We build handling cells for moulding and press shops. We need a small arm to unload moulding machines, tend presses and do light assembly.

Please design a small six-axis industrial arm for floor mounting. The drives, stop circuit and pendant stay in our separate cabinet.

1. It carries 5 kg at the tool face, with the load's centre 80 mm beyond that face.
2. It reaches at least 850 mm from the vertical turning axis to the centre of the wrist.
3. It returns to a taught point within ±0.1 mm.
4. It turns at least 300° about the vertical, and the wrist bends at least 100° either way from straight.
5. The first three axes reach 200°/s or more, the three wrist axes 300°/s or more. It cycles all day.
6. It weighs no more than 60 kg. The base takes no more than 450 × 310 mm of floor, without the mating plug.
7. It bolts to our floor plates with four M12 on a 230 mm square. The tool face is ISO 9409-1-31.5-4-M5.
8. All electrical lines (220 V motor phases, 24 V brakes, encoders) arrive through one 72-contact plug, size 16B, at the back. Two 4 mm air hoses must be led through to the forearm.
9. No cable or hose may show outside the body, because they snag on moulds.
10. Protection is IP40 for the body and IP54 for the wrist.
11. Every axis holds still when power fails. If one of the first three axes overruns at full speed and its power is cut, it must be stopped mechanically, with only cheap pieces to renew.
12. We expect 300 arms a year, at a middle price.
13. The maker is a machine-building shop that buys castings from a jobbing foundry. This volume pays for no permanent casting dies, and assembly is bench work with hand tools.

**Design reasoning**

**What 5 kg asks of each joint**

The worst case for the shoulder is the arm stretched level. With 400 mm from shoulder to elbow, 375 mm to the wrist axis and 128 mm to the tool face, the load's centre lies about 0.98 m from J2. The payload alone asks 5 × 9.81 × 0.98 = 48 N m. With the links I estimate 141 N m.

At J5 the lever is 128 + 80 = 208 mm, so 5 × 9.81 × 0.208 = 10.2 N m at rest, or about 11 with the wrist's own weight. I estimate 23 N m to reach full speed in 0.2 s, and 34 with 1 g from the main axes on top.

Setting J2 169 mm ahead of J1 gives a reach of 169 + 400 + √(375² + 37²) = 946 mm to the wrist centre. The 37 mm is the offset between J3 and the line of J4.

**Gears without backlash, motors beside the joints**

One arc minute of play at J2 moves a tool 0.9 m away by 0.26 mm. That rules out ordinary planetary gears, so all six axes get strain wave reducers.

A motor in line with the J2 reducer is the simplest drive. But the reducer's input ends 119.5 mm from the arm's middle, and a 138 mm motor behind it would reach 257.5 mm. I fold the motor back beside the joint and drive by toothed belt, which keeps the outside of the cover at 143 mm. J3 and J5 do the same. J1 and J4 have their motors behind the reducer, off-centre, which leaves the middle free for cables. Only J6 is in line.

**Forks, with the cables on the idle side**

An arm carried on one side would save a bearing, but its harness would have to pass the reducer's bore: 36 mm at J2, 29 at J3 and 21 at J5, and come out beside the running belt. I use forks at these joints. One cheek carries the reducer. The other carries a hollow C45 steel journal in a sealed ball bearing, with bores of 42, 53 and 34 mm. Belts run under one cover and cables under the opposite one.

**Torque, axis by axis**

Continuous torque is motor × belt × reducer × efficiency.

- J1: 1.27 × 1.25 × 100 × 0.65 × 0.98 = 101 N m, peak 300. With about 16 kg m² at full stretch (estimate), it reaches 237°/s in 0.22 s.
- J2: 2.39 × 1.11 × 100 × 0.65 × 0.98 = 169 N m against 141. The next smaller reducer is rated 63 N m, so size 32 it is.
- J3: 1.27 × 1.6 × 80 × 0.7 × 0.98 = 111 N m, with the 20-tooth motor pulley that its stop calls for, against about 50 (estimate); its size 25 reducer is rated 63.
- J4: 18 N m against about 11 when the wrist is bent sideways.
- J5: a flat reducer rated 17 N m, 24 average and 39 peak, against 11, 23 and 34. The 23 is an estimate, so the mean over your cycle has to be worked out.
- J6: the gear is rated 5.4 N m, which holds 5 kg up to 110 mm off the axis.

The motors turn at 4700 to 5000 rpm at full joint speed. Each has a spring-applied brake and an absolute encoder.

**Links from sand moulds**

Die casting needs dies that 300 arms a year don't pay for. Welded steel at the same wall is 2.9 times as heavy, and J2's motor has only 28 N m to spare, its reducer none. Base, turret, upper arm, elbow, forearm and wrist are therefore sand cast in A356, with walls of mostly 5 mm (6 in the base) and 1.2° of draft. Bores, cover lands and screw seats are machined. The upper arm's J2 and J3 bores on each side are cut in one set-up, which keeps the axes parallel. Wide floor fillets and 8 mm webs in the upper arm lead melt to its heavier bosses.

The side covers are sand castings too. Lids, brackets and the rear box are laser-cut sheet. Journals, reducer pulleys and cable sleeves are turned. The J1 deck, rails and stop cage are milled from 6061-T6.

**Getting motor heat out of the base and elbow**

The J1 and J4 motors sit in closed housings. Their plates are aluminium, on two solid rails and on a thick tube. I estimate 1.3 and 0.65 W/K, so rises of 40 and 35 K at rated torque. The other belted motors use steel plates on cast bosses. All the plates are slotted to tension the belts.

**Stopping an overrun**

With ±170° of travel, only 20° is left at J1 for a stop, and no useful buffer fits in the path of the turret's lug. The lug therefore pushes a steel block that slides up to 23° between two polyurethane buffers, each about 118 mm long on its curve. Each takes about 164 J, against ½ × 16 × 4.14² = 137 J. That leaves 27 J for the spinning motor, pulleys and reducer input, whose energy must still be worked out; if it is more, buffers and cage must grow. At 7.5 kN on an 88.5 mm radius the stop torque is 660 N m.

At J2 and J3 a tempered 20 mm pin in the cheek runs in a groove of the moving link, with buffers at its ends. Past its range backward, J2 has only 4° before the links meet, which is 4.7 mm at the pin. A steel ring crushes there instead.

**The wrist end**

J6 uses a size 14 gear set and a crossed roller bearing of 25 × 41 × 8 behind a steel tool flange. A clamp ring holds the bearing's slim inner ring from the side, because a press fit could jam its rollers. The flange seat is 0.01 to 0.03 mm shorter than that ring, so bearings are sorted by width and flanges turned to suit.

**One harness, in parts**

Jacketed cable is too stiff to twist inside the joints. Loose fine PTFE wires and thin screened pairs cross them in a braid, with the two hoses as far as the forearm. J1 twists the harness by 570°/m and J4 by 770; the data pairs bear 910. Acetal sleeves keep the bundle off the spinning bores of J1 and J4, and at J5 the lead lies in a turn and a half. The harness parts on brackets in the rear box and in the upper arm, so the J1 and J4 belts come off over a free end.

Motors, reducers, bearings, belts, motor pulleys, connector, seals and screws are bought. The hollow reducers are ordered with pilots and a dowel hole. The dowels are bonded, so no press force passes through a sealed unit.

**Building and servicing it**

J1 is built and its belt tensioned on the open deck, which then drops into the base. The turret follows. The upper arm goes between its cheeks; the reducer enters from one side and the journal from the other. The elbow is fitted the same way, then J4, forearm, wrist and J6. The rear box, wiring and covers come last. Two cells keep the encoder counts, and one can be changed while the other holds them. An axis whose encoder plug has been parted is zeroed again with a pin gauge.

**Check against the brief**

- Payload: to be tested at full stretch. The motors hold it, but J2 then carries about 141 N m, just over its reducer's 137 N m rating though below its 216 average limit. Running there, rather than holding, costs gear life, which must be worked out from your cycle.
- Reach: met, 946 mm.
- Repeatability: to be tested.
- Travel: met, 340° at J1 and ±120° at J5.
- Speed: met, 234°/s at the slowest main axis (J3 with its 20-tooth motor pulley) and 337°/s at the slowest wrist axis. J5 needs the motor's full 5000 rpm for its 600°/s.
- All-day duty: to be tested; the temperature rises are estimates.
- Mass: not shown yet. About 53 to 56 kg (estimate) is too close to 60, so the first arm must be weighed.
- Floor space: met, about 387 × 274 mm.
- Floor bolts, plug and air: met, with four 13.5 mm holes on a 230 mm square, a 72-contact 16B insert at the back and two 4 mm hoses to the forearm.
- Tool face: met. Screws, 20 mm bore and dowel hole follow the standard. A tool centred on the outside wouldn't fit over the flange's full 58 mm, so its front 6 mm are turned down to 40 mm, within the standard's tolerance. J6's zero mark lies in the rim behind them.
- No outside cables: met, as every run lies inside the castings, covers and rear box. The harnesses remain wear parts.
- IP40 and IP54: to be tested.
- Holding on power failure: to be tested. Every motor has a brake, and J2's must hold 141 / 111 = 1.27 N m through the belt.
- Overrun: missed at both ends of J2's travel, not shown at J1, met at the upper end of J3's travel and to be tested at its lower end. With a 32-tooth motor pulley J3 would reach 370°/s. The load alone would then bring ½ × 5 × (0.583 × 6.46)² = 35 J to that end, forearm and wrist would raise it to about 50, and the spinning motor, pulleys and reducer input to about 70 (estimates), against the short buffer's 41 J. A lower limit in the drive wouldn't do, since a faulty drive may ignore it. So J3's motor pulley has 20 teeth: at 5000 rpm the joint turns at 234°/s, load and links bring 50 × (234 / 370)² = 20 J, and the spinning parts about 12 more (estimate). The buffer gives by about 9 mm on a 63 mm radius, in which the fall of forearm and load adds up to 50 × 9 / 63 = 7 J. That makes 39 J, only 2 less than the buffer takes. The fall ahead of the buffer and the drag of reducer and brake aren't counted, so this stop must be tested at full speed, with the power cut just ahead of it. At the upper end a long buffer takes 93 J against 20 + 12 + 50 × 20 / 63 = 48. At J2's front end two long buffers take 2 × 93 = 186 J. Arm and load bring about 105 J there at 267°/s and the spinning parts about 40 (estimates), and the fall over the buffers' 40 mm on a 68 mm radius adds up to 141 × 40 / 68 = 83 J. That makes 228 J, 42 too many, which the brake must take. If it holds no more than the arm's 141 N m, it needs 42 / 141 = 0.3 rad for that, half the buffers' stroke, so this end must be tested in the same way. The turret's floor must be strengthened first: these buffers push as hard as J1's, and 7500 × 0.068 = 510 N m is over its 440, even without the brake's torque. J2's crush ring can pass 30 kN × 68 mm = 2.0 kN m into a turret floor sized for 440 N m, so this stop must be proved before release. First the ring must give way to a longer crush piece whose force stays below 440 / 0.068 = 6500 N to the end of its crush, and J2's backward travel, which the brief leaves free, must shrink to make room. How many degrees that costs has to be worked out from the arm's energy.
- Price: not costed.
- Maker's limits: met. No permanent casting dies are needed, and assembly is screwing, bonding and light pressing on the bench, but heavy places in the castings may hold voids, so the first ones are X-rayed.

**Open points**

The model that follows still has the old parts in two places:

- J2's backward stop: holds up release.
- The turret's floor: so does this, until it bears J2's forward stop.

design.py (build123d, millimetres) builds the pieces and their assembly, and ends with product, the parts list, where each made piece names the folder of its shop programs. Its other words: bodies: what moves as one, the first standing still; joins: how the copies of a body hold; joints: a tree, each at 0 in the pose drawn; couples: gears, screws, belts and cables; order: each copy with the way it comes from, and how far; show: about six seconds of the product at work; stands: false if it is held, hung or bolted down; mounted: what a wall, door or bench holds; yearly: how many are made in a year; spec: the ratings, loads, sizes and flows of such a product; drives: what moves each axis; tools: tool points with their payload; harnesses: wires and cables with their ends, holds and runs, cut to length. Part 1 of 4:

FILE: design.py
"""Six-axis industrial arm, 5 kg: cast links, belted servo motors, strain wave reducers, internal harness."""
import functools
import math
from collections import namedtuple
from contextlib import contextmanager

from build123d import *


# ---------------------------------------------------------------- axes
J2_X, J2_Z = -169, 536  # shoulder axis; the arm reaches toward -x
UPPER_ARM = 400  # J2 to J3
ELBOW_OFFSET = 37  # J3 to the line of J4
FOREARM = 375  # J3 to J5, along J4
TOOL = 128  # J5 to the tool face
LEAN, PITCH, BEND = 11, 4, 84  # as drawn: upper arm from upright, forearm above level, wrist down

# ---------------------------------------------------------------- outer sizes
DRAFT = math.tan(math.radians(1.2))
WALL = 5  # of the moving castings
FOOT, FOOT_R, FOOT_H, PAD, PAD_H = 274, 14, 19, 60, 6
FLOOR_BOLTS, FLOOR_HOLE, BOLT_SEAT = 230, 13.5, (21, 17.5)  # four M12; their spot faces, across and over the floor
BASE_R, BASE_H, FOOT_BLEND, BLOCK_BLEND = 133, 280, 12, 10
BOX_FRONT, BOX_X, BOX_W, BOX_Z = 115, 213, 196, (23, 276)  # rear box: front and back face, width, bottom and top
BOX_PAD, BOX_PAD_Y = (26, 244), 83  # the two strips that carry it
SKIRT_R, SKIRT_Z = 134, (282, 328)
DRUM_R = 117
RIDGE, ROOF_SLOPE, BROW_SLOPE = (-62, 471), 16, 36  # top of the drum, and how it falls to the back and to the front
SHOULDER_SIDE, SIDE = 118, 115  # half widths of turret and upper arm, at the cover lands
CHEEK_IN, BOSS_IN = 76, 58.5  # inner faces of the turret's cheeks and of their round bosses
SHOULDER_R, MOTOR_LOBE_R, SHOULDER_SPAN, SHOULDER_WAIST_R, CHEEK_ANGLE = 85, 67, 177, 150, 43
HUB_W, NECK_W = 57, 46  # half widths of the upper arm's hub and neck
ELBOW_R, ARM_HALF, ARM_BLEND_R, ARM_START = 83, 66, 400, 107
ARM_CORNER_R = 50
FORK_IN, FORK_FLOOR = 73, 236
NOSE_R, NOSE_X, TAIL_X, ELBOW_W = 55, -112, 101, 71.5
WRIST_R, FORE_HALF, FORE_BULGE_X, FORE_LENGTH, FORE_SIDE = 54, 60, 150, 227, 64
FORE_IN, FORE_FLOOR = 35, 78  # the forearm's fork
FORE_END = FOREARM + NOSE_X - 1  # back of the forearm's neck, from J5
WRIST_W, WRIST_NECK, NECK_BLEND, SQUARE, SQUARE_R = 33.5, 64, 6, 66, 7
J6_R = 29  # J6 housing and tool flange
GASKET, GASKET_FREE, GASKET_STOP = 1, 1.5, 3.5  # foam is squeezed by a third, until the cover lies on a land of this radius round each screw
COVER_RIM, COVER_LEDGE, COVER_H, FORE_COVER_H, COVER_WALL = 6, 5.5, 24, 21, 3.5

ARM_AT = Pos(J2_X, 0, J2_Z) * Rot(0, -LEAN, 0)  # origin on J2, z along the arm
ELBOW_AT = ARM_AT * Pos(0, 0, UPPER_ARM) * Rot(0, LEAN + PITCH, 0)  # origin on J3, J4 along x
FORE_AT = ELBOW_AT * Pos(-FOREARM, 0, ELBOW_OFFSET)  # origin on J5
WRIST_AT = FORE_AT * Rot(0, 90 - BEND, 0)  # origin on J5, the tool along -z

UP = (Align.CENTER, Align.CENTER, Align.MIN)
DOWN = (Align.CENTER, Align.CENTER, Align.MAX)
CENTRE = [(0, 0)]


def polar(r, degrees):
    return r * math.cos(math.radians(degrees)), r * math.sin(math.radians(degrees))


def circle_of(d, count, start=0.0, step=None):
    return [polar(d / 2, start + k * (step or 360 / count)) for k in range(count)]


def pairs(*points):
    return [(x, s * y) for x, y in points for s in ((1, -1) if y else (1,))]


def corners(x, y, centre=0.0):
    return pairs((centre - x, y), (centre + x, y))


def side_plane(axis, toward, y):
    """A plane across a joint's axis at y, facing outward, with x along the cover."""
    return Plane((axis[0], y, axis[1]), x_dir=(toward[0], 0, toward[1]), z_dir=(0, math.copysign(1, y), 0))


shoulder_side = functools.partial(side_plane, (J2_X, J2_Z), polar(1, -CHEEK_ANGLE))
arm_side = functools.partial(side_plane, (0, UPPER_ARM), (0, -1))
hub_side = functools.partial(side_plane, (0, 0), (1, 0))
ROOF = Plane((RIDGE[0], 0, RIDGE[1])).rotated((0, ROOF_SLOPE, 0))


# ---------------------------------------------------------------- sketches and features that many pieces share
def aside(function):
    """Lets a helper build in a builder of its own, so that nothing leaks into the piece that calls it."""
    @functools.wraps(function)
    def built(*args, **words):
        with BuildPart(mode=Mode.PRIVATE):
            return function(*args, **words)
    return built


@aside
def rounded(length, width, r, centre=(0, 0)):
    with BuildSketch() as sketch:
        with Locations(centre):
            RectangleRounded(length, width, r)
    return sketch.face()


@aside
def oblong(a, b, r):
    with BuildSketch() as sketch:
        SlotCenterPoint(((a[0] + b[0]) / 2, (a[1] + b[1]) / 2), b, 2 * r)
    return sketch.face()


def disc(r, centre=(0, 0)):
    return Face(Wire.make_circle(r, Plane((*centre, 0))))


def polygon(*points):
    return Face(Wire.make_polygon([(*p, 0) for p in points]))


def prism(plane, face, z0, z1):
    """A sketch extruded from z0 to z1 over its plane."""
    return Solid.extrude(plane.offset(z0) * face, plane.z_dir * (z1 - z0))


def lofted(*sections):
    return Solid.make_loft([face.outer_wire() for face in sections], ruled=True)


def turned(points, plane=Plane.XY):
    """A profile of (radius, z) revolved about the plane's normal."""
    return plane.location * Solid.revolve(Plane.XZ * polygon(*points), 360, Axis.Z)


def shoulder_waist(r1, r2, r):
    """Centre of the arc of radius r that blends the two lobes."""
    x = ((r1 + r) ** 2 - (r2 + r) ** 2 + SHOULDER_SPAN ** 2) / (2 * SHOULDER_SPAN)
    return Vector(x, math.sqrt((r1 + r) ** 2 - x * x))


@aside
def shoulder_outline(inset=0.0, ease=0.0):
    """Two lobes and a waist, from J2 along x; ease makes the large lobe smaller."""
    r1, r2, r = SHOULDER_R - inset - ease, MOTOR_LOBE_R - inset, SHOULDER_WAIST_R + inset + 16 * ease
    centre, motor = shoulder_waist(r1, r2, r), Vector(SHOULDER_SPAN, 0)
    a, b = centre * (r1 / (r1 + r)), motor + (centre - motor) * (r2 / (r2 + r))
    with BuildSketch() as sketch:
        with BuildLine():
            mirror(RadiusArc(a, b, -r), Plane.XZ)
            ThreePointArc(a, (-r1, 0), (a.X, -a.Y))
            ThreePointArc(b, (SHOULDER_SPAN + r2, 0), (b.X, -b.Y))
        make_face()
    return sketch.face()


@aside
def arm_outline(inset=0.0, ease=0.0):
    """The elbow lobe, blended into straight sides with a blunt end, from J3 along x."""
    r1, half, r, end = ELBOW_R - inset - ease, ARM_HALF - inset, ARM_BLEND_R + inset + 55 * ease, UPPER_ARM - ARM_START - inset
    centre = Vector(math.sqrt((r1 + r) ** 2 - (half + r) ** 2), half + r)
    a, corner = centre * (r1 / (r1 + r)), end - 0.08 * half
    with BuildSketch() as sketch:
        with BuildLine():
            RadiusArc(a, (centre.X, half), -r)
            Line((centre.X, half), (corner, half))
            mirror(about=Plane.XZ)
            ThreePointArc(a, (-r1, 0), (a.X, -a.Y))
            ThreePointArc((corner, half), (end, 0), (corner, -half))
        make_face()
        fillet(sketch.vertices().group_by(Axis.X)[-1], ARM_CORNER_R - inset)
    return sketch.face()


@aside
def fore_outline(inset=0.0, ease=0.0):
    """The wrist lobe, gently bulging sides and a square back, from J5 along x."""
    r1, half, end = WRIST_R - inset - ease, FORE_HALF - inset, FORE_LENGTH - inset
    r = (FORE_BULGE_X ** 2 + half ** 2 - r1 ** 2) / (2 * (half - r1))
    a, back = Vector(-FORE_BULGE_X, r - half) * (r1 / (r - r1)), half - r + math.sqrt(r * r - (end - 2 - FORE_BULGE_X) ** 2)
    with BuildSketch() as sketch:
        with BuildLine():
            mirror(ThreePointArc(a, (FORE_BULGE_X, half), (end - 2, back)), Plane.XZ)
            ThreePointArc(a, (-r1, 0), (a.X, -a.Y))
            ThreePointArc((end - 2, back), (end, 0), (end - 2, -back))
        make_face()
        fillet(sketch.vertices().group_by(Axis.X)[-1], 7)
    return sketch.face()


def tail_outline(inset=0.0):
    """Section of the elbow housing behind J3, from J4 downward along x."""
    return oblong((0, 0), (ELBOW_OFFSET, 0), NOSE_R - inset)


def across_j4(x, way=1):
    """A plane across J4 in the elbow housing, facing back (1) or forward (-1), with x downward."""
    return Plane((x, 0, ELBOW_OFFSET), x_dir=(0, 0, -1), z_dir=(way, 0, 0))


def edges_where(part, test):
    return [e for e in part.edges() if all(test(e @ t) for t in (0, 0.3, 0.7, 1))]


# ---------------------------------------------------------------- the skin: each link's outer body
@functools.cache
def base_skin(stock=0.0):
    """Parted on y = 0; stock lies on the pads and the top."""
    lean, toe = DRAFT * FOOT / 2, FOOT_H - 0.5
    with BuildSketch() as foot:
        Polygon(*[(s * x, s * y) for s in (1, -1) for x, y in ((FOOT / 2, -FOOT / 2), (FOOT / 2 + lean, 0), (FOOT / 2, FOOT / 2))], align=None)
        fillet([v for v in vertices() if abs(v.Y) > 1], FOOT_R)
    with BuildPart() as blend:  # runs out at the foot's sides
        with BuildSketch(Plane.XZ):
            Polygon((0, PAD_H + 3), (BASE_R + FOOT_BLEND + 1, PAD_H + 3), (BASE_R + FOOT_BLEND + 1, toe), (BASE_R, toe), (BASE_R, 2 * FOOT_H), (0, 2 * FOOT_H), align=None)
            fillet(vertices().sort_by_distance((BASE_R, toe, 0))[0], FOOT_BLEND)
        revolve(axis=Axis.Z)
        add(prism(Plane.XY, foot.face(), 0, BASE_H), mode=Mode.INTERSECT)
        split(bisect_by=Plane.YZ.offset(BOX_FRONT - 1), keep=Keep.BOTTOM)
    with BuildPart() as column:
        add(turned([(0, PAD_H + 1), (BASE_R, PAD_H + 1), (BASE_R, BASE_H + stock), (0, BASE_H + stock)]))
        ribs = [(y, DRAFT * (BOX_W / 2 - abs(y))) for y in (1 - BOX_W / 2, 0, BOX_W / 2 - 1)]
        add(lofted(*[Plane.XZ.offset(y) * polygon((0, PAD_H + 2), (BOX_FRONT - 1, PAD_H + 2), (BOX_FRONT - 1, BOX_Z[1] + g - 0.5), (0, BOX_Z[1] + g - 0.5)) for y, g in ribs]))
        fillet(edges_where(column.part, lambda p: abs(math.hypot(p.X, p.Y) - BASE_R) < 0.01 and abs(abs(p.Y) + 1 - BOX_W / 2) < 0.01), BLOCK_BLEND)
    with BuildPart() as skin:
        add(prism(Plane.XY, foot.face(), -stock, FOOT_H + lean + 1))
        add(prism(Plane.YZ, polygon((-FOOT, FOOT_H - lean), (0, FOOT_H + lean), (FOOT, FOOT_H - lean), (0, BASE_H)), -FOOT, FOOT), mode=Mode.SUBTRACT)
        for turn in (0, 90):  # leaves a pad under each corner
            Box(2 * FOOT, FOOT - 2 * PAD, 2 * PAD_H, rotation=(0, 0, turn), mode=Mode.SUBTRACT)
        add(column.part)
        add(blend.part)
        add([prism(Plane.YZ.offset(BOX_FRONT), rounded(*BOX_PAD, 6, (y, sum(BOX_Z) / 2)), -2, 0) for y in (BOX_PAD_Y, -BOX_PAD_Y)])
    return skin.part


def above_roof(inset=0.0):
    """All that lies over the drum's two slopes, drafted from y = 0."""
    x, z = RIDGE[0], RIDGE[1] - inset
    back, front = polar(240, -ROOF_SLOPE), polar(110, 180 + BROW_SLOPE)
    side = polygon((x, z), (x + back[0], z + back[1]), (x + back[0], z + 60), (x + front[0], z + 60), (x + front[0], z + front[1]))
    return lofted(*[Pos(0, y, -DRAFT * abs(y)) * (Plane.XZ * side) for y in (-SKIRT_R, 0, SKIRT_R)])


def cheek(side, stock=0.0):
    return lofted(shoulder_side(side * CHEEK_IN) * shoulder_outline(-DRAFT * (SIDE - CHEEK_IN)), shoulder_side(side * (SHOULDER_SIDE + stock)) * shoulder_outline(DRAFT * stock))


@aside
def lid_outline(inset=0.0):
    """The turret's lid, on the roof."""
    with BuildSketch() as sketch:
        with Locations((95, 0)):
            Rectangle(172 - 2 * inset, 124 - 2 * inset)
        fillet(sketch.vertices().group_by(Axis.X)[0], 24 - inset)
        fillet(sketch.vertices().group_by(Axis.X)[-1], 54 - inset)
    return sketch.face()


LID_LAND = 2  # height of the lid's land


@functools.cache
def turret_skin(stock=0.0):
    """Parted on y = 0; stock lies on the lands of covers and lid."""
    low, high = SKIRT_Z
    with BuildPart() as skin:
        with BuildSketch(Plane.XZ):
            Polygon((0, low), (SKIRT_R, low), (SKIRT_R, high - 1), (DRUM_R, high + 1), (DRUM_R, RIDGE[1] + 5), (0, RIDGE[1] + 5), align=None)
            fillet([v for v in vertices() if abs(v.Y - high) < 2], 3)
        revolve(axis=Axis.Z)
        add(above_roof(), mode=Mode.SUBTRACT)
        add(prism(ROOF, lid_outline(), -4, LID_LAND + stock))
        for side in (1, -1):
            add(cheek(side, stock))
            add(prism(shoulder_side(side * BOSS_IN), disc(SHOULDER_R), 0, CHEEK_IN - BOSS_IN))
        fillet(edges_where(skin.part, lambda p: abs(math.hypot(p.X, p.Y) - DRUM_R) < 0.01 and p.X > 0 and abs(ROOF.to_local_coords(p).Z) < 3), 4)
        for side in (1, -1):  # a raised pad on each side of the skirt
            pad = Plane((0, 0, low + 19), x_dir=(0, 0, 1), z_dir=(0, side, 0))
            add(lofted(pad.offset(SKIRT_R - 3) * rounded(20, 40, 4), pad.offset(SKIRT_R + 2) * rounded(15, 35, 2)))
    return skin.part


@aside
def neck_outline(inset=0.0):
    """The hub, with tangents up to the sides of the motor box."""
    r, top = SHOULDER_R - inset, Vector(ARM_HALF - inset - 0.5, ARM_START + ARM_CORNER_R + 2)
    touch = polar(r, math.degrees(math.atan2(top.Y, top.X) - math.acos(r / top.length)))
    with BuildSketch() as sketch:
        with BuildLine():
            ThreePointArc(touch, (0, -r), (-touch[0], touch[1]))
            Polyline(touch, top, (-top.X, top.Y), (-touch[0], touch[1]))
        make_face()
    return sketch.face()


@aside
def box_top(inset=0.0):
    """Side view of the motor box's crowned top."""
    x, z = ARM_HALF + 3 - inset, FORK_FLOOR - inset
    with BuildSketch() as sketch:
        with BuildLine():
            ThreePointArc((-x, z - 8), (0, z), (x, z - 8))
            Polyline((x, z - 8), (x, 0), (-x, 0), (-x, z - 8))
        make_face()
        fillet(sketch.vertices().group_by(Axis.Y)[-1], 40 - inset)
    return sketch.face()


@aside
def fork_gap():
    """The room between the upper arm's cheeks, over the rounded top of the motor box."""
    with BuildPart() as gap:
        add(prism(Plane.XZ, polygon(*[(x, FORK_FLOOR + z) for x, z in ((-95, -38), (95, -38), (95, 280), (-95, 280))]), -SIDE, SIDE))
        add(prism(Plane.XZ, box_top(), -SIDE, SIDE), mode=Mode.SUBTRACT)
        edge = FORK_IN + DRAFT * 100
        add(prism(Plane.XY, polygon((0, FORK_IN), (-100, edge), (-100, -edge), (0, -FORK_IN)), 0, 2 * UPPER_ARM), mode=Mode.INTERSECT)
        fillet(edges_where(gap.part, lambda p: abs(p.Y) >= FORK_IN and p.Z < FORK_FLOOR + 1 and p.X > -ARM_HALF - 4), 7)
        mirror(about=Plane.YZ)
    return gap.part


@aside
def hub_blend():
    """The hub's end, from its face inward, where it flares into the neck."""
    with BuildPart() as blend:
        with BuildSketch(Plane.XZ):
            with BuildLine():
                RadiusArc((SHOULDER_R - 0.5, -1), (SHOULDER_R + 12, -12.5), -15)
                Polyline((SHOULDER_R + 12, -12.5), (SHOULDER_R + 12, -16), (0, -16), (0, -1), (SHOULDER_R - 0.5, -1))
            make_face()
        revolve(axis=Axis.Z)
    return blend.part


@functools.cache
def arm_skin(stock=0.0):
    """Parted on x = 0; stock lies on the cover lands and the hub's faces."""
    with BuildPart() as neck:
        add(prism(Plane.XZ, neck_outline(), -HUB_W, HUB_W))
        for side in (1, -1):
            notch = [(x, DRAFT * abs(x)) for x in (-100, 0, 100)]
            waist = lofted(*[Plane.YZ.offset(x) * rounded(100 + 2 * g, 2 * (ARM_START + 30 + g), 12 + g, (side * (NECK_W + 51), 0)) for x, g in notch])
            add(waist - hub_side(side * HUB_W).location * hub_blend(), mode=Mode.SUBTRACT)
    with BuildPart() as skin:
        add(prism(arm_side(SIDE), arm_outline(), -2 * SIDE - stock, stock))
        add(fork_gap(), mode=Mode.SUBTRACT)
        add(neck.part)
        add(prism(Plane.XZ, disc(SHOULDER_R), -HUB_W - stock, HUB_W + stock))
    return skin.part


PLUG_BOSS_X = -78  # the small boss on top of the elbow's nose


@functools.cache
def elbow_skin(stock=0.0):
    """Parted on y = 0; stock lies on the four end faces."""
    half, r = ELBOW_W + stock, ELBOW_R - 1
    with BuildPart() as skin:
        with BuildSketch():
            Polygon((0, -half), (r - DRAFT * half, -half), (r, 0), (r - DRAFT * half, half), (0, half), align=None)
            if stock:
                with Locations((r, half), (r, -half)):
                    Rectangle(24, 2 * stock, mode=Mode.SUBTRACT)
            fillet([v for v in vertices() if v.X > r - 5 and abs(v.Y) > 1], 10)
        revolve(axis=Axis.Y)
        add(prism(across_j4(0), disc(NOSE_R), NOSE_X - stock, 0))
        add(prism(across_j4(0), tail_outline(), 0, TAIL_X + stock))
        on_drum = edges_where(skin.part, lambda p: abs(math.hypot(p.X, p.Z) - r + DRAFT * abs(p.Y)) < 0.02 and abs(p.Y) < NOSE_R + 0.1)
        fillet([e for e in on_drum if e.geom_type != GeomType.LINE and abs(e.center().Y) > 1], 8)
        add(turned([(0, -3), (10, -3), (8, 3), (0, 4)], Plane((PLUG_BOSS_X, 0, ELBOW_OFFSET + NOSE_R))))
    return skin.part


OUTLET_X, OUTLET_Z = 202, FORE_HALF + 1  # seat of the air outlet on the forearm


def fore_gap(grow=0.0):
    """The room between the forearm's cheeks, drafted from z = 0."""
    sections = [(z, grow + DRAFT * abs(z)) for z in (-70, 0, 70)]
    return lofted(*[Pos(0, 0, z) * rounded(2 * (FORE_FLOOR + g), 2 * (FORE_IN + g), 8 + g) for z, g in sections])


@functools.cache
def fore_skin(stock=0.0):
    """Parted on z = 0; stock lies on the cover lands, the neck's end and the outlet's seat."""
    with BuildPart() as skin:
        add(prism(Plane.XZ, fore_outline(), -FORE_SIDE - stock, FORE_SIDE + stock))
        add(fore_gap(), mode=Mode.SUBTRACT)
        add(prism(Plane.YZ, disc(NOSE_R), FORE_LENGTH - 12, FORE_END + stock))
        fillet(edges_where(skin.part, lambda p: abs(math.hypot(p.Y, p.Z) - NOSE_R) < 0.01 and p.X < FORE_LENGTH + 0.1), 4)
        add(lofted(*[Pos(OUTLET_X, 0, OUTLET_Z + z) * rounded(34 - z / 5, 50 - z / 5, 5 - z / 10) for z in (-4, stock)]))
    return skin.part


@functools.cache
def wrist_skin(stock=0.0):
    """Parted on y = 0; stock lies on both sides and on the neck's end."""
    half, r, a = WRIST_W + NECK_BLEND, WRIST_R - 1, SQUARE / 2
    with BuildPart() as skin:
        add(turned([(0, -half), (r - DRAFT * half, -half), (r, 0), (r - DRAFT * half, half), (0, half)], Plane.XZ))
        with BuildSketch():
            Polygon(*[(s * x, s * y) for s in (1, -1) for x, y in ((a - DRAFT * a, 0.5 - a), (a, 0), (a - DRAFT * a, a - 0.5))], align=None)
            fillet([v for v in vertices() if abs(v.Y) > 1], SQUARE_R)
        extrude(amount=-WRIST_NECK - stock)
        on_drum = edges_where(skin.part, lambda p: abs(math.hypot(p.X, p.Z) - r + DRAFT * abs(p.Y)) < 0.05 and p.Z < -a and abs(p.Y) < a)
        fillet(on_drum, NECK_BLEND)
        Box(4 * r, 2 * (WRIST_W + stock), 4 * r, mode=Mode.INTERSECT)
    return skin.part


@functools.cache
def cover_skin(outline, height, ease, stock=0.0):
    """A flat rim and a solid crown, which slopes more gently over the joint; parted under the rim."""
    with BuildPart() as crown:
        add(lofted(Pos(0, 0, COVER_RIM - 1) * outline(COVER_LEDGE), Pos(0, 0, height) * outline(COVER_LEDGE + 3, ease)))
        fillet(crown.edges().group_by(Axis.Z)[-1], 6)
    with BuildPart() as cover:
        add(lofted(Pos(0, 0, -stock) * outline(0.8 - 0.03 * stock), Pos(0, 0, COVER_RIM) * outline(1)))
        fillet(cover.edges().group_by(Axis.Z)[-1], 1.5)
        add(crown.part)
        fillet(cover.faces().filter_by(Plane.XY).sort_by(Axis.Z)[1].inner_wires()[0].edges(), 2)
    return cover.part


@functools.cache
def cover_room(outline, height, ease, screws):
    """The hollow of a cover, with a boss behind each screw's seat."""
    with BuildPart() as room:
        add(lofted(Pos(0, 0, 2) * outline(COVER_LEDGE + COVER_WALL), Pos(0, 0, height - COVER_WALL) * outline(COVER_LEDGE + COVER_WALL + 2.5, 0.9 * ease)))
        fillet(room.edges().group_by(Axis.Z)[-1], 3)
        add(lofted(Pos(0, 0, -4) * outline(COVER_LEDGE + COVER_WALL - 0.4), Pos(0, 0, 2) * outline(COVER_LEDGE + COVER_WALL)))
        with Locations(*[(x, y, -5) for x, y in screws]):
            Cone(6.5, 8, height + 5, align=UP, mode=Mode.SUBTRACT)
    return room.part


# ---------------------------------------------------------------- drives, bearings and fasteners: sizes
Thread = namedtuple("Thread", "pitch core clear head key")
M = {3: Thread(0.5, 2.5, 3.4, 5.5, 2.5), 4: Thread(0.7, 3.3, 4.5, 7, 3), 5: Thread(0.8, 4.2, 5.5, 8.5, 4), 6: Thread(1, 5, 6.6, 10, 5), 8: Thread(1.25, 6.8, 9, 13, 6),
     10: Thread(1.5, 8.5, 11, 16, 8)}
FIT, TIGHT, LEAD = 0.03, 0.02, 0.5  # what a pilot is under its H7 bore, and a shaft over its bearing's bore; lead-in chamfers
GROUND_FIT = 0.01  # the ground pilots of the motors and of the circular spline

# Hollow strain wave units: z = 0 under the flange, the output face at out_z, the input end at -in_z.
# They are ordered with a pilot on each side of the flange, an output that stands 3 proud, and a dowel hole.
# deep: the threads of output and input; wall and hole are those of the link that the output carries.
Unit = namedtuple("Unit", "name ratio od flange pcd m body depth out_z in_z bore shaft out_d out_pcd out_n out_m in_d in_pcd in_m deep grams wall hole")
UNIT_32 = Unit("size 32, 100 to 1, 137 N m rated, 216 average, 333 peak, bore 36", 100, 147, 11, 132, 5, 115, 32.5, 25, 39.5, 36, 44, 97, 72, 12, 5, 54, 45, 4, (7.5, 4.5), (3000, 870, 380), 11, 56)
UNIT_25 = Unit("size 25, 80 to 1, 63 N m rated, 87 average, 137 peak, bore 29", 80, 115, 9, 102, 4, 90, 27.5, 21, 33.5, 29, 35, 76, 57, 12, 4, 42, 35.5, 3, (6, 4.5), (1500, 450, 210), 9, 44)
UNIT_20 = Unit("size 20, 50 to 1, 25 N m rated, 34 average, 56 peak, bore 21", 50, 95, 8, 84, 3, 74, 25.5, 19, 31.5, 21, 26, 62, 46, 8, 4, 34, 27.5, 3, (6, 6), (980, 285, 125), 9, 34)
# J5: 5 kg at 80 off the tool face ask 11 N m at rest, 23 to reach full speed in 0.2 s, and 34 with 1 g from the main axes on top.
UNIT_20_FLAT = Unit("flat size 20, 50 to 1, 17 N m rated, 24 average, 39 peak, 69 momentary, bore 21", 50, 90, 7, 82, 3, 72, 11, 20, 15, 21, 26, 62, 40, 12, 3, 34, 27.5, 3, (6, 6), (520, 235, 85), 7, 30)
PILOT, FLANGE_SCREWS = 2, 12  # how deep an output sits in its link
# A dowel clocks the link on the output. It slides in by hand and is bonded with anaerobic retaining compound, so that no press force passes the unit's bearing.
DOWEL_D, DOWEL_L, DOWEL_IN, DOWEL_PLAY = 3, 12, 7, 0.02

# AC servo motors with brake and absolute encoder: z = 0 is the flange's face, the sockets look along x.
Motor = namedtuple("Motor", "watts torque amps frame length flange pilot pcd m screws shaft shaft_length key key_from grams")
MOTOR_750 = Motor(750, 2.39, 4.2, 80, 138, 8, 70, 90, 6, 4, 19, 35, 6, 6, 2900)
MOTOR_400 = Motor(400, 1.27, 2.8, 60, 122, 8, 50, 70, 5, 4, 14, 30, 5, 6, 1550)
MOTOR_200 = Motor(200, 0.64, 1.5, 60, 102, 8, 50, 70, 5, 4, 14, 30, 5, 6, 1150)
MOTOR_100 = Motor(100, 0.32, 1.1, 40, 96, 7, 30, 46, 4, 2, 8, 25, 3, 6, 600)
MOTOR_50 = Motor(50, 0.16, 0.9, 40, 82, 7, 30, 46, 4, 2, 8, 25, 3, 11, 480)
SOCKETS = {"power": (29, 3), "encoder": (12, 4)}  # from the motor's back, and the pins in each of a Micro-Fit's two rows
LEAD_GROMMET, LEAD_FROM_BACK = (9, 1.5), 26  # in their place the 50 W motor has a braided high-flex lead, which leaves it on J5's axis

# Plugs of two rows: pitch, the housing's width over its pins, its height and depth in the socket; then the panel cut-out for the half with ears:
# its width over the pins and height, and the notch for each ear. They are Molex Micro-Fit 3.0 (43020) and Mini-Fit Jr. (5559).
Plug = namedtuple("Plug", "pitch over height depth window ear")
PLUG = {"Micro-Fit": Plug(3, 0.9, 6.9, 6, (1.3, 7.2), (1.85, 4.1)), "Mini-Fit": Plug(4.2, 1.2, 9.6, 9, (2.4, 11.8), (2.1, 4.8))}
LATCH_NOTCH, PLUG_PROUD = (5, 4), 5  # the eared half stands so far through its wall, so that the latch lies in the open

# HTD tooth forms: belt back and land from the pitch line, half a belt tooth; the pulley's root radius, tip radius and groove depth; hub and flange;
# blank: what a made pulley is turned over its tips' radius.
Form = namedtuple("Form", "pitch back land tooth root corner depth hub flange blank")
HTD5 = Form(5, 1.17, 0.57, ((0.58, 1.94), (1.3, 1.3), (1.5, 0)), 1.56, 0.48, 2.16, 8, 1.5, 0.2)
HTD3 = Form(3, 0.8, 0.38, ((0.35, 1.15), (0.8, 0.75), (0.95, 0)), 0.9, 0.3, 1.28, 7.5, 1.2, 1.1)
FLANK = 7  # degrees
Ring = namedtuple("Ring", "unit form teeth recess face collar")  # a pulley on a reducer's input; its teeth start collar behind the input's end
RING_32, RING_25 = Ring(UNIT_32, HTD5, 40, 4, 14, -4), Ring(UNIT_25, HTD5, 32, 4, 11, -4)
RING_20 = Ring(UNIT_20, HTD3, 40, 3, 9.5, 1.5)  # fits the flat unit too

# Motor plates: x points away from the reducer. The steel ones lie on cast bosses. J1's and J4's are aluminium and lie on two solid rails and on a tube,
# which lead the heat into deck and elbow: about 1.3 and 0.65 W/K, so 40 and 35 K at rated torque with the brake lifted.
Plate = namedtuple("Plate", "name thick slots m turn nose screw")
J4_SCREW_R, J4_CENTRES = 41.5, 55
J4_SCREWS = pairs(polar(J4_SCREW_R, 45), polar(J4_SCREW_R, 105))
RAIL, RAIL_Y, RAIL_TAPS, RAIL_SCREWS = (60, 20), 42, 22, 8  # length and width, from the belt's middle; its holes from its own middle
PLATE_80 = Plate("Motor plate 80", 6, circle_of(102, 4, CHEEK_ANGLE - ROOF_SLOPE), 5, CHEEK_ANGLE - ROOF_SLOPE, 58, "Plate screw M5")
PLATE_60 = Plate("Motor plate 60", 5, corners(22, 39), 5, 0, 33, "Plate screw M5")
PLATE_J1 = Plate("J1 motor plate", 8, corners(RAIL_TAPS, RAIL_Y), 5, 0, 33, "Long plate screw M5")
PLATE_40 = Plate("Motor plate 40", 6, [(x - J4_CENTRES, y) for x, y in J4_SCREWS], 4, 180, 93, "Plate screw M4")
J4_WINDOW, J4_DRAW, J4_MOUNT_D = (46, 42), (5, 16), 91  # shows the belt on the reducer's pulley; the set screw that pushes the plate's nose; the tube
SLOT = 1.5  # travel each way, to tighten a belt
BLOCK, BLOCK_HOLES, BLOCK_GAP, BLOCK_DROP = (8, 26, 12), pairs((0, 8.5)), 11, 6  # draw screw's block; from the plate's nose, under its seat

Stage = namedtuple("Stage", "ring motor plate teeth belt width reach")  # teeth of motor pulley and belt; reach: motor flange to the belt's middle
STAGE = {"J1": Stage(RING_32, MOTOR_400, PLATE_J1, 32, 68, 9, 24.5), "J2": Stage(RING_32, MOTOR_750, PLATE_80, 36, 109, 12, 27.5),
         "J3": Stage(RING_25, MOTOR_400, PLATE_60, 20, 116, 9, 23), "J4": Stage(RING_20, MOTOR_100, PLATE_40, 24, 69, 8, 18.25),
         "J5": Stage(RING_20._replace(unit=UNIT_20_FLAT), MOTOR_200, PLATE_60, 40, 130, 9, 21.75)}

# The idle side of a fork: a hollow journal brings its sealed ball bearing through the cheek into the inner link.
# A flanged pin slides into a deep boss of the cheek and is held by two screws. It runs in a groove of the link, which has buffers at its ends.
Fork = namedtuple("Fork", "unit half bearing d od width shoulder flange pcd m bore grams stop")
Stop = namedtuple("Stop", "r angle length buffers")  # buffers: the row at the low and at the high end of the range
FORK = {"J2": Fork(UNIT_32, HUB_W, 4210, 50, 90, 23, 82, 108, 99, 5, 42, 580, Stop(68, 280, 70, (("Long buffer", "Long buffer"), ("Crush ring",)))),
        "J3": Fork(UNIT_25, ELBOW_W, 6812, 60, 78, 10, 72, 98, 88, 4, 53, 104, Stop(63, 120, 56, (("Short buffer",), ("Long buffer",)))),
        "J5": Fork(UNIT_20_FLAT, WRIST_W, 6808, 40, 52, 7, 48, 70, 61, 3, 34, 32, None)}
JOURNAL_FLANGE, JOURNAL_SCREWS, FLOAT = 4, 6, 0.5  # FLOAT: room behind the outer ring, which takes up the tolerances across a fork
# Leaning back, J2 has only 4 degrees to stop in: there a steel ring flattens by about 4, at up to 30 kN, while the arm springs at 40 kN m a radian.
# That is 160 MPa in the pin's bore, and the two-row idle bearing is rated 40 kN. Only the ring or buffer that was hit is renewed.
GROOVE_W, GROOVE_DEPTH, STOP_BOSS, STOP_PLAY = 24, 19, (40, 44), 0.3  # STOP_PLAY: from the range's end to the buffer
PIN_D, PIN_PLAY, PIN_FLANGE, PIN_EAR, PIN_SCREWS, PIN_PAD = 20, 0.08, 4, 4.5, circle_of(30, 2), 2
J1_STOP_R, SLIDER_W = 88.5, GROOVE_W - 0.6
Buffer = namedtuple("Buffer", "width span r seat")  # span: the chord from its round back to its hollow seat, whose radius is seat
BUFFER_W, BUFFER_T, CRUSH_D, CRUSH_WALL = 19, 18, 20, 4
BUFFERS = {"Short buffer": Buffer(BUFFER_W, 30, 65, 10.5), "Long buffer": Buffer(BUFFER_W, 65, 65, 10.5), "J1 buffer": Buffer(BUFFER_W, 111, J1_STOP_R, SLIDER_W / 2 + 0.03),
           "Crush ring": Buffer(CRUSH_D, 0, None, -CRUSH_D / 2)}
RANGE = {"J1": (-170, 170), "J2": (-98 + LEAN, 80 + LEAN), "J3": (-45 - LEAN - PITCH, 130 - LEAN - PITCH),
         "J4": (-180, 180), "J5": (-120 + BEND, 120 + BEND), "J6": (-360, 360)}

BASE_WALL, BASE_FLOOR = 6, 12
DECK_D, DECK_T, DECK_Z, DECK_SCREWS = 256, 12, 276, circle_of(232, 8, 40, 40)
# J1's stop: a steel block slides between two long buffers in a cage on the deck. Its tongue reaches out under the cage's wall,
# and a lug in the turret's skirt meets it flat 1 degree past the range and pushes it up to 23 degrees on: 670 N m, 5.6 kN on the lug.
SLIDER_ANGLE, TONGUE_R, TONGUE_W, TONGUE_ROOT, TONGUE_NECK = 24, 125.5, 14, (95, 14), 10  # angles count each way from the middle
CAGE_R, CAGE_H, CAGE_ROOF, CAGE_ANGLE, CAGE_WINDOW = (74, 110.5), 22.5, 2.5, 104, 28
CAGE_WALL_R = (J1_STOP_R + GROOVE_W / 2 + CAGE_R[1]) / 2
CAGE_SCREWS = pairs(*circle_of(2 * CAGE_WALL_R, 5, 38, 16))
LUG_R, LUG_BLEND = 114, 2.5
TURRET_SEAT = DECK_Z + UNIT_32.out_z - PILOT
FLOOR_RIB_H, FLOOR_RIB_R = 10, 90  # the ribs of the turret's floor rise gently from its hub, and are this high from this radius on
# The windows in the turret's cheeks lie inside the drum's roof and front wall
J2_WINDOW, J2_RECESS = (87, 85, 34), 1.5  # the motor's body passes the window; the heads of its screws stand over a square recess
CABLE_WINDOW_R, CABLE_WINDOW_X = 42, SHOULDER_SPAN + 10
J4_SEAT, J4_WALL = NOSE_X - 1 - PILOT + UNIT_20.out_z, 8
BRACKET_HOLES, BRACKET_X, BRACKET_H, BRACKET_T = pairs((0, 7)), 12, {"short": 30, "long": 100}, {"short": 2, "long": 3, "plug": 2}
BOX_T, BOX_LIPS, BOX_HOLES = 1.5, (27, 16), ((-77, (-95, 95)), (-88, (-110, 0, 110)))  # front and back lip, with their holes
BOX_H, BOX_MID, PANEL_T = BOX_Z[1] - BOX_Z[0], sum(BOX_Z) / 2, 2
RIM_INSET, RIM_BOSS = 5.5, 5
COVER_SEAT = COVER_RIM - 1  # under the covers' screw heads

# J6, measured from J5 along the tool
J6_MOTOR, J6_SPIGOT, J6_ROOM, J6_SPLIT, J6_SPLINE, J6_SQUARE, J6_CUP, J6_BEARING, J6_NOSE, J6_CAP, J6_GROOVE = 56, 56, 66, 74, 77, 86, 95.5, 98, 106, 112, 116
SPLINE_D, SPLINE_W, SPLINE_SCREWS, CUP_SCREWS, CAP_SCREWS = 50, 6, circle_of(44, 6), circle_of(17, 6), circle_of(50, 6, 30)
ROLLER_D, ROLLER_OD, SEAL_D, SEAL_OD, SEAL_W, CORNER_SCREWS = 25, 41, 30, 37, 4, corners(26, 26)
J6_RELIEF, MOTOR_SEAL_W = 43, 7  # the wrist is bored this far, past the motor's flange and screws
CAP_SPIGOT, CAP_SINK = 2, 1.5  # the cap's spigot enters the bearing's bore and centres the seal; the depth of its counterbores
J6_FACE = J6_NOSE + CAP_SPIGOT - 0.1  # the housing ends short of the cap, so that the spigot clamps the outer ring
O_RING, O_RING_SEAT = (23, 1.5), 1.15  # under the air outlet, squeezed by 23 %
OUTLET, OUTLET_PORTS, OUTLET_SCREWS, OUTLET_PORT_Z = (28, 46, 21), pairs((0, 6)), pairs((0, 18.5)), 13


def pitch_r(form, teeth):
    return teeth * form.pitch / (2 * math.pi)


def centres(stage):
    """The distance between the pulleys at which the belt is tight."""
    form = stage.ring.form
    r1, r2, c = pitch_r(form, stage.ring.teeth), pitch_r(form, stage.teeth), 100
    for _ in range(12):
        a = math.asin((r1 - r2) / c)
        c = (form.pitch * stage.belt - r1 * (math.pi + 2 * a) - r2 * (math.pi - 2 * a)) / (2 * math.cos(a))
    return round(c, 1)


def belt_z(stage):
    return -stage.ring.unit.in_z - stage.ring.collar - stage.ring.face / 2


def plate_depth(joint):
    """From the reducer's seat to the plate of a motor that lies behind the input."""
    stage = STAGE[joint]
    return stage.reach - belt_z(stage) - stage.plate.thick


def unit_y(joint):
    """How far the z = 0 of a fork's reducer lies from the arm's middle."""
    return FORK[joint].half - PILOT + FORK[joint].unit.out_z


def seat_y(joint):
    return unit_y(joint) - FORK[joint].unit.flange


def motor_seat(joint, side):
    stage = STAGE[joint]
    return shifted(side(belt_z(stage) + stage.reach - unit_y(joint)), centres(stage))


def block_seat(joint, side):
    return shifted(motor_seat(joint, side), -STAGE[joint].plate.nose - BLOCK_GAP, z=-BLOCK_DROP)


def shifted(plane, x=0.0, y=0.0, z=0.0, turn=0.0):
    return Plane(plane.location * Pos(x, y, z) * Rot(0, 0, turn))


def flipped(plane):
    return Plane(plane.location * Rot(180, 0, 0))


def rim_points(outline, *places):
    """Screw places along a rim: a pair at each x, or one at the "tip" or the "end"."""
    rim, points = outline(RIM_INSET).outer_wire(), []
    for x in places:
        if isinstance(x, str):
            points.append((round(rim.closest_points((500 if x == "end" else -500, 0, 0))[0].X, 1), 0))
        else:
            points.append((x, round(rim.closest_points(Edge.make_line((x, 0), (x, 200)))[0].Y, 1)))
    return pairs(*points)


SHOULDER_SCREWS = rim_points(shoulder_outline, "tip", 42, 170)
ARM_SCREWS = rim_points(arm_outline, "tip", 45, 233, "end")
FORE_SCREWS = rim_points(fore_outline, 32, 216)
TAIL_SCREWS = rim_points(tail_outline, -38, 75)
LID_SCREWS = rim_points(lid_outline, 30, 118, "end")

# where the cable brackets and the earth screws stand, each in its link
ENTRY_BRACKET = shifted(Plane.XY, 100, -21, BASE_FLOOR + 6, 90)
DRUM_BRACKET = shifted(Plane.XY, 56, -22, TURRET_SEAT + PILOT + UNIT_32.wall)
CHEEK_BRACKET = shifted(shoulder_side(CHEEK_IN + WALL + 3), 108, -21, turn=90)
BOX_BRACKET = shifted(arm_side(seat_y("J3") + 1), 245, -39, turn=90)
PLUG_BRACKET = shifted(arm_side(seat_y("J3") + 5), 168)
ARM_BRACKET = shifted(arm_side(seat_y("J3") + 5), 102, -19, turn=90)
CLAMP_D, CLAMP_REACH, CLAMP_H, CLAMP_TAB, CLAMP_POST = 10, 13, 7.3, 1.8, (20, 8)  # the lined clamp on J4's axis: from its screw and its seat to the bundle; post and stud
CLAMP_SEAT = shifted(hub_side(1), 196, -CLAMP_REACH, -1 - CLAMP_H - CLAMP_POST[0], 90)
WRIST_BRACKET = shifted(hub_side(seat_y("J5")), 86, turn=180)
EARTH = {"base": (shifted(Plane.XY, 80, -55, BASE_FLOOR + 3), BRACKET_HOLES), "turret": (shifted(shoulder_side(CHEEK_IN + WALL + 8), 95, 35), CENTRE),  # left bare of paint
         "upper arm": (shifted(arm_side(seat_y("J3") + 5), 125, 40, turn=90), BRACKET_HOLES), "elbow": (shifted(across_j4(TAIL_X - 10), 55, 37, turn=64), CENTRE),
         "forearm": (shifted(hub_side(1).offset(-26), 196, 28), CENTRE)}

# ---------------------------------------------------------------- machined features
# kind: drill (through), blind, mark (blind, by a jig's 118 degree drill), tap (blind), thread (tapped through a wall of that depth), ream, pocket, fit (H7, with a lead-in),
# pad and back (a seat that is only faced, from above or from behind through a hole), groove (an arc between two points),
# clear (one pass round a cored room, which takes off what stands in a unit's way).
Cut = namedtuple("Cut", "name kind plane points d depth")


def cutter(cut):
    r, depth = cut.d / 2, cut.depth
    if cut.kind == "tap":
        core, end = M[cut.d].core / 2, depth + 3 * M[cut.d].pitch
        return turned([(0, 0), (r, 0), (r, -depth), (core, -depth), (core, -end), (0, -end - core * math.tan(math.radians(20)))])
    if cut.kind == "ream":
        return turned([(0, 0), (r, 0), (r, -depth), (r - 0.1, -depth), (r - 0.1, -depth - 1), (0, -depth - 1 - (r - 0.1) * math.tan(math.radians(20)))])
    if cut.kind in ("blind", "mark"):
        return turned([(0, 0), (r, 0), (r, -depth), (0, -depth - r * math.tan(math.radians(20 if cut.kind == "blind" else 31)))])
    if cut.kind == "fit":
        return turned([(0, 0), (r + LEAD, 0), (r, -LEAD), (r, -depth), (0, -depth)])
    return turned([(0, 0), (r, 0), (r, -depth - 0.5 * (cut.kind == "thread")), (0, -depth - 0.5 * (cut.kind == "thread"))])


@aside
def arc_slot(points, width):
    """Round the origin, anticlockwise from the first point to the second."""
    a, b = (math.degrees(math.atan2(y, x)) for x, y in points)
    with BuildSketch() as sketch:
        SlotArc(Edge.make_circle(math.hypot(*points[0]), start_angle=a, end_angle=a + (b - a) % 360), width)
    return sketch.face()


def machine(cuts):
    """Takes the bores, holes and threads out of the piece that is being built."""
    for cut in cuts:
        if cut.kind == "groove":
            add(prism(cut.plane, arc_slot(cut.points, cut.d), -cut.depth, 0), mode=Mode.SUBTRACT)
        elif cut.kind not in ("pad", "back"):
            with Locations(*[cut.plane.location * Pos(*point) for point in cut.points]):
                add(cutter(cut), mode=Mode.SUBTRACT)


def bosses(plane, points, r, z0, z1):
    return [prism(plane, disc(r, point), z0, z1) for point in points]


def head_pad_r(unit):
    return unit.out_pcd / 2 + M[unit.out_m].head / 2 + 1


def dowel_at(unit, facing=1):
    return [polar(unit.out_pcd / 2, facing * 180 / unit.out_n)]


def sleeve_turn(unit):
    """Brings a cable sleeve's two screws between the output screws."""
    return 540 / unit.out_n


def sleeve_screws(unit, turn=0):
    return circle_of(unit.hole + 9, 2, turn)


def sleeve_threads(unit, plane):
    return Cut("sleeve screws", "thread", plane.offset(-PILOT), sleeve_screws(unit, sleeve_turn(unit)), 3, unit.wall)


def gasket_stops(screws, *planes):
    return [land for plane in planes for land in bosses(plane, screws, GASKET_STOP, 0, GASKET)]


def output_pad(unit, plane, stock):
    """The seat of the output screws' heads, inside the link."""
    return prism(plane, disc(head_pad_r(unit)), -PILOT - unit.wall - stock, 0)


def output_cuts(unit, plane):
    through = PILOT + unit.wall
    return [Cut("output pilot", "fit", plane, CENTRE, unit.out_d, PILOT), Cut("centre bore", "fit", plane.offset(-PILOT), CENTRE, unit.hole, unit.wall + 3),
            Cut("seat of the output screws", "back", plane, CENTRE, 2 * head_pad_r(unit), through),
            Cut("output screws", "drill", plane.offset(-PILOT), circle_of(unit.out_pcd, unit.out_n), M[unit.out_m].clear, unit.wall),
            Cut("dowel hole", "drill", plane.offset(-PILOT), dowel_at(unit, -1), DOWEL_D + 0.1, unit.wall)]


IDLE_SIDES = {"J2": (shoulder_side(1).location, ARM_AT * hub_side(1).location), "J3": (ARM_AT * arm_side(1).location, ELBOW_AT * hub_side(1).location)}  # of cheek and inner link


def stop_at(fork):
    return [polar(fork.stop.r, fork.stop.angle)]


def stop_top(fork):
    """How far the pin's outer end and the top of its boss lie from the arm's middle."""
    return fork.half - BUFFER_T + fork.stop.length


def past_range(joint, end, by):
    """A place on the stop pin's way through the inner link, that far past the low (0) or the high (1) end of the range."""
    (outer, inner), r = IDLE_SIDES[joint], FORK[joint].stop.r
    pin = (inner.inverse() * outer * Pos(*stop_at(FORK[joint])[0])).position
    return polar(r, math.degrees(math.atan2(pin.Y, pin.X) + (-by if end else by) / r) - RANGE[joint][end])


def stop_seat(joint, side):
    """Under the pin's flange, with x along its ears."""
    fork = FORK[joint]
    return shifted(side(stop_top(fork)), *stop_at(fork)[0], turn=fork.stop.angle + 90)


def arc_over(chord, r):
    return 2 * r * math.asin(chord / (2 * r))

def buffer_row(joint, end):
    """Each buffer at one end of a groove, and how far past the range it has the centres of its seat and of its round back."""
    stop, front, row = FORK[joint].stop, STOP_PLAY + PIN_D / 2, []
    for name in stop.buffers[end]:
        seat = front - BUFFERS[name].seat
        row.append((name, seat, seat + arc_over(BUFFERS[name].span, stop.r)))
        front = row[-1][2] + BUFFERS[name].width / 2
    return row


def groove_end(joint, end):
    name, _, back = buffer_row(joint, end)[-1]
    return past_range(joint, end, back - (GROOVE_W - BUFFERS[name].width) / 2)


def stop_ring(fork):
    """The metal round the groove, inside the link."""
    inner, outer, depth = fork.stop.r - GROOVE_W / 2 - WALL, fork.stop.r + GROOVE_W / 2 + WALL, GROOVE_DEPTH + WALL
    return turned([(inner - depth / 2, 0), (outer, 0), (outer, -depth), (inner, -depth)], hub_side(fork.half))


J5_LIP, J5_SPIGOT = (51, 1), 2.5  # of the sleeve that is pressed into the wrist, behind its bearing


def hub_cuts(joint):
    """The link between the cheeks: reducer output on one side, bearing and stop groove or cable sleeve on the other."""
    fork = FORK[joint]
    idle, seat = hub_side(fork.half), fork.width + FLOAT
    cuts = [*output_cuts(fork.unit, hub_side(-fork.half)), Cut("bearing seat", "fit", idle, CENTRE, fork.od, seat)]
    if not fork.stop:
        return [*cuts, Cut("seat of the sleeve's lip", "pocket", idle.offset(-seat), CENTRE, J5_LIP[0] + 0.2, J5_LIP[1]),
                Cut("sleeve seat", "fit", idle.offset(-seat - J5_LIP[1]), CENTRE, fork.shoulder, J5_SPIGOT + 1)]
    ends = [groove_end(joint, end) for end in (1, 0)]
    return [*cuts, Cut("bearing shoulder", "pocket", idle.offset(-seat), CENTRE, fork.shoulder, 3), Cut("stop groove", "groove", idle, ends, GROOVE_W, GROOVE_DEPTH)]


def stop_cuts(joint, side, inner):
    fork = FORK[joint]
    top, seat = stop_top(fork), stop_seat(joint, side)
    return [Cut("way for the journal", "clear", side(top), CENTRE, fork.flange + 2, top - seat_y(joint) - 0.5),
            Cut("stop pin's seat", "pad", seat, [(k * PIN_SCREWS[0][0] / 2, 0) for k in range(-2, 3)], 15, 0),
            Cut("stop pin", "ream", seat, CENTRE, PIN_D, top - inner + 1), Cut("stop pin's screws", "tap", seat, PIN_SCREWS, 4, 9.5)]


def cheek_cuts(joint, side, land, inner, screws):
    """A fork's two cheeks: reducer, motor plate and draw screw on one side, journal and stop on the other."""
    fork, plate = FORK[joint], STAGE[joint].plate
    unit, wall, drive, idle = fork.unit, seat_y(joint) - inner, side(-seat_y(joint)), side(seat_y(joint))
    return [Cut("reducer seat", "pad", drive, CENTRE, unit.od - 1, 0), Cut("reducer pilot", "fit", drive, CENTRE, unit.body, wall + 0.5),
            Cut("reducer screws", "thread", drive, circle_of(unit.pcd, FLANGE_SCREWS, 15), unit.m, wall),
            Cut("motor plate seats", "pad", motor_seat(joint, side), plate.slots, 12, 0), Cut("motor plate screws", "tap", motor_seat(joint, side), plate.slots, plate.m, 10),
            Cut("draw block seat", "pad", block_seat(joint, side), BLOCK_HOLES, 11, 0), Cut("draw block screws", "tap", block_seat(joint, side), BLOCK_HOLES, 4, 9.5),
            Cut("journal seat", "pad", idle, CENTRE, fork.flange, 0), Cut("journal pilot", "fit", idle, CENTRE, fork.od, wall + 0.5),
            Cut("journal screws", "thread", idle, circle_of(fork.pcd, JOURNAL_SCREWS, 30), fork.m, wall),
            *(stop_cuts(joint, side, inner) if fork.stop else []),
            *[Cut("cover screws", "tap", side(s * (land + GASKET)), screws, 4, 9) for s in (1, -1)]]


def stop_boss(joint, side, stock):
    """Stands on the cheek's floor and leans on its rim; a pad on it carries the pin's flange."""
    fork = FORK[joint]
    outline = rounded(*STOP_BOSS, 10, ((fork.flange + 3 + STOP_BOSS[0]) / 2, 0))
    return [prism(shifted(side(stop_top(fork)), turn=fork.stop.angle), outline, seat_y(joint) - stop_top(fork) - 5, -PIN_PAD),
            prism(stop_seat(joint, side), oblong(*PIN_SCREWS, 6), -PIN_PAD - 1, stock)]


def cheek_pads(joint, side, floor, screws, stock):
    """What stands in the cheeks' pockets: seats, bosses and the ribs that take the cover screws."""
    fork, plate, seat = FORK[joint], STAGE[joint].plate, motor_seat(joint, side)
    rise = abs(seat.origin.Y) - floor + 1
    return [prism(side(-seat_y(joint)), disc(fork.unit.od / 2 - 0.5), -5, stock), prism(side(seat_y(joint)), disc(fork.flange / 2), -5, stock),
            *(stop_boss(joint, side, stock) if fork.stop else []),
            *bosses(seat, plate.slots, 6, -max(rise, 16), stock), *bosses(block_seat(joint, side), BLOCK_HOLES, 5.5, -max(rise - BLOCK_DROP, 15), stock),
            *[rib for s in (1, -1) for rib in bosses(side(s * floor), screws, RIM_BOSS, -1, 80)]]


def motor_window(joint, side, y, depth=WALL + 2):
    stage = STAGE[joint]
    frame, turn = stage.motor.frame, stage.plate.turn
    return prism(shifted(side(-y), centres(stage), turn=turn), rounded(frame + 7, frame + (7 if turn else 4), frame / 6), -depth, 1)


def bracket_pad(plane, stock, depth=6):
    return prism(plane, oblong(*BRACKET_HOLES, 6.5), -depth, stock)


def bracket_cuts(plane, kind, depth):
    return [Cut("cable bracket seat", "pad", plane, [*BRACKET_HOLES, (0, 0)], 15, 0), Cut("cable bracket screws", kind, plane, BRACKET_HOLES, 4, depth)]


def earth_pad(link, stock, depth=12):
    plane, holes = EARTH[link]
    return bracket_pad(plane, stock, depth) if holes is BRACKET_HOLES else prism(plane, disc(7.5), -depth, stock)


def earth_cuts(link):
    plane, holes = EARTH[link]
    return [Cut("earth seat", "pad", plane, sorted({*holes, *CENTRE}), 15, 0), Cut("earth screw", "tap", plane, holes, 4, 8)]


# Zero marks: a hole on each side of every joint's seam. The two pins of a saddle gauge enter both when the turret looks ahead,
# the upper arm is upright, the forearm level and the tool plumb. J2's lie at the front
MARK_D, MARK_DEPTH, J1_MARK = 4, 2.5, (*polar(1, 60), 0)


def zero_mark(on_axis, outward, r):
    return Cut("zero mark", "mark", Plane(on_axis, z_dir=outward).offset(r), CENTRE, MARK_D, MARK_DEPTH)


# ---------------------------------------------------------------- castings
RIB, PRINT = 4, 22  # thickness of ribs; how far a room runs on past its opening
DECK_LUG, BOX_SCREWS = 11, pairs(*[(z, BOX_HOLES[0][0]) for z in BOX_HOLES[0][1]])
BOX_SEAT = Plane((BOX_FRONT, 0, BOX_MID), x_dir=(0, 0, 1), z_dir=(1, 0, 0))
BOLT_SEATS = Cut("floor bolt seats", "pocket", Plane.XY.offset(BOLT_SEAT[1] + 3), corners(FLOOR_BOLTS / 2, FLOOR_BOLTS / 2), BOLT_SEAT[0], 3)
FLOOR_DOWELS = [(-125, -90), (125, 90)]  # 8 H7, so that the robot goes back where it stood
BASE_CUTS = [Cut("deck recess", "fit", Plane.XY.offset(BASE_H), CENTRE, DECK_D, BASE_H - DECK_Z + DECK_T), Cut("deck screws", "thread", Plane.XY.offset(DECK_Z - DECK_T), DECK_SCREWS, 6, DECK_LUG),
             Cut("floor bolts", "drill", flipped(Plane.XY), BOLT_SEATS.points, FLOOR_HOLE, FOOT_H + 2), Cut("floor dowels", "ream", flipped(Plane.XY), FLOOR_DOWELS, 8, 10),
             *[Cut(name, "thread", flipped(shifted(seat, z=PAD_H - seat.origin.Z)), holes, 4, seat.origin.Z - PAD_H)
               for name, seat, holes in (("entry bracket screws", ENTRY_BRACKET, BRACKET_HOLES), ("earth screws", *EARTH["base"]))]]
BASE_JIG = [Cut("rear box screws", "thread", BOX_SEAT, BOX_SCREWS, 5, 10), zero_mark((0, 0, BASE_H - 5), J1_MARK, BASE_R)]


def rib(plane, a, b, z0, z1):
    return prism(plane, oblong(a, b, RIB / 2), z0, z1)


@functools.cache
def base_room(stock=0.0):
    ledge = DECK_Z - DECK_T
    with BuildPart() as room:
        with Locations((0, 0, BASE_FLOOR)):
            Cylinder(BASE_R - BASE_WALL, BASE_H + PRINT - BASE_FLOOR, align=UP)
        fillet(room.edges().sort_by(Axis.Z)[0], 5)
        add(turned([(BASE_R, ledge - 12), (DECK_D / 2 - 2.5, ledge - 2), (DECK_D / 2 - 2.5, BASE_H + 5), (BASE_R, BASE_H + 5)]), mode=Mode.SUBTRACT)  # collar for the deck's recess
        add(prism(BOX_SEAT, rounded(BOX_H - 24, BOX_W - 2 * BASE_WALL - 2, 6, (-6, 0)), -60, -BASE_WALL - 1))
        add([prism(Plane.XY, oblong((x, y), (1.25 * x, 1.25 * y), 6), ledge - DECK_LUG, ledge + stock) for x, y in DECK_SCREWS], mode=Mode.SUBTRACT)
        add([rib(Plane.XY, polar(BASE_R - 16, a), polar(BASE_R, a), BASE_H / 2, ledge - 20) for a in range(100, 261, 40)], mode=Mode.SUBTRACT)  # they end over the trunk's loop
        add([bracket_pad(ENTRY_BRACKET, 0, 8), earth_pad("base", 0, 6), *bosses(BOX_SEAT, BOX_SCREWS, 6, -10, 0)], mode=Mode.SUBTRACT)
        add(prism(Plane.YZ, rounded(124, 200, 20, (0, 132)), 100, BASE_R + PRINT))  # window into the rear box
    return room.part


def make_base():
    with BuildPart() as base:
        add(base_skin())
        add(base_room(), mode=Mode.SUBTRACT)
        machine([*BASE_CUTS, BOLT_SEATS, *BASE_JIG])
    return base.part


UNDER_TURRET = flipped(Plane.XY.offset(TURRET_SEAT))
TURRET_CUTS = [Cut("J1 seat", "pad", UNDER_TURRET, CENTRE, UNIT_32.out_d + 12, 0), *output_cuts(UNIT_32, UNDER_TURRET), sleeve_threads(UNIT_32, UNDER_TURRET),
               Cut("way for the reducer", "clear", shoulder_side(-SHOULDER_SIDE), CENTRE, UNIT_32.od + 3, SHOULDER_SIDE - seat_y("J2") - 0.5), *earth_cuts("turret"),
               Cut("cable bracket screws", "thread", flipped(shifted(DRUM_BRACKET, z=-PILOT - UNIT_32.wall)), BRACKET_HOLES, 4, PILOT + UNIT_32.wall),
               *cheek_cuts("J2", shoulder_side, SHOULDER_SIDE, BOSS_IN, SHOULDER_SCREWS), *bracket_cuts(CHEEK_BRACKET, "thread", WALL + 3),
               Cut("lid screws", "thread", ROOF.offset(LID_LAND + GASKET), LID_SCREWS, 4, GASKET + LID_LAND + WALL + 2)]
TURRET_JIG = [zero_mark((0, 0, SKIRT_Z[0] + 5), J1_MARK, SKIRT_R), zero_mark((J2_X, BOSS_IN + 5, J2_Z), (-1, 0, 0), SHOULDER_R)]


@aside
def lug_outline():
    """J1's stop lug, which runs into the skirt."""
    angle = math.radians(179 - RANGE["J1"][1])
    half = [(-r, (r * math.sin(angle) - TONGUE_W / 2) / math.cos(angle)) for r in (LUG_R, SKIRT_R)]
    with BuildSketch() as sketch:
        Polygon(*half, *[(x, -y) for x, y in half[::-1]], align=None)
        fillet(sketch.vertices().group_by(Axis.X)[-1], 3)
    return sketch.face()


@functools.cache
def turret_recess(stock=0.0):
    """The hollow under the skirt."""
    with BuildPart() as room:
        add(prism(Plane.XY, disc(SKIRT_R - WALL), SKIRT_Z[0] - 5, TURRET_SEAT + PILOT))
        fillet(room.edges().sort_by(Axis.Z)[-1], 4)
        add(prism(Plane.XY, lug_outline(), SKIRT_Z[0] + 1, SKIRT_Z[1]), mode=Mode.SUBTRACT)
        fillet([e for e in room.edges(Select.NEW) if e.center().Z > SKIRT_Z[0] + 2], LUG_BLEND)
        add(prism(UNDER_TURRET, disc(UNIT_32.out_d / 2 + 6), -5, stock), mode=Mode.SUBTRACT)
    return room.part
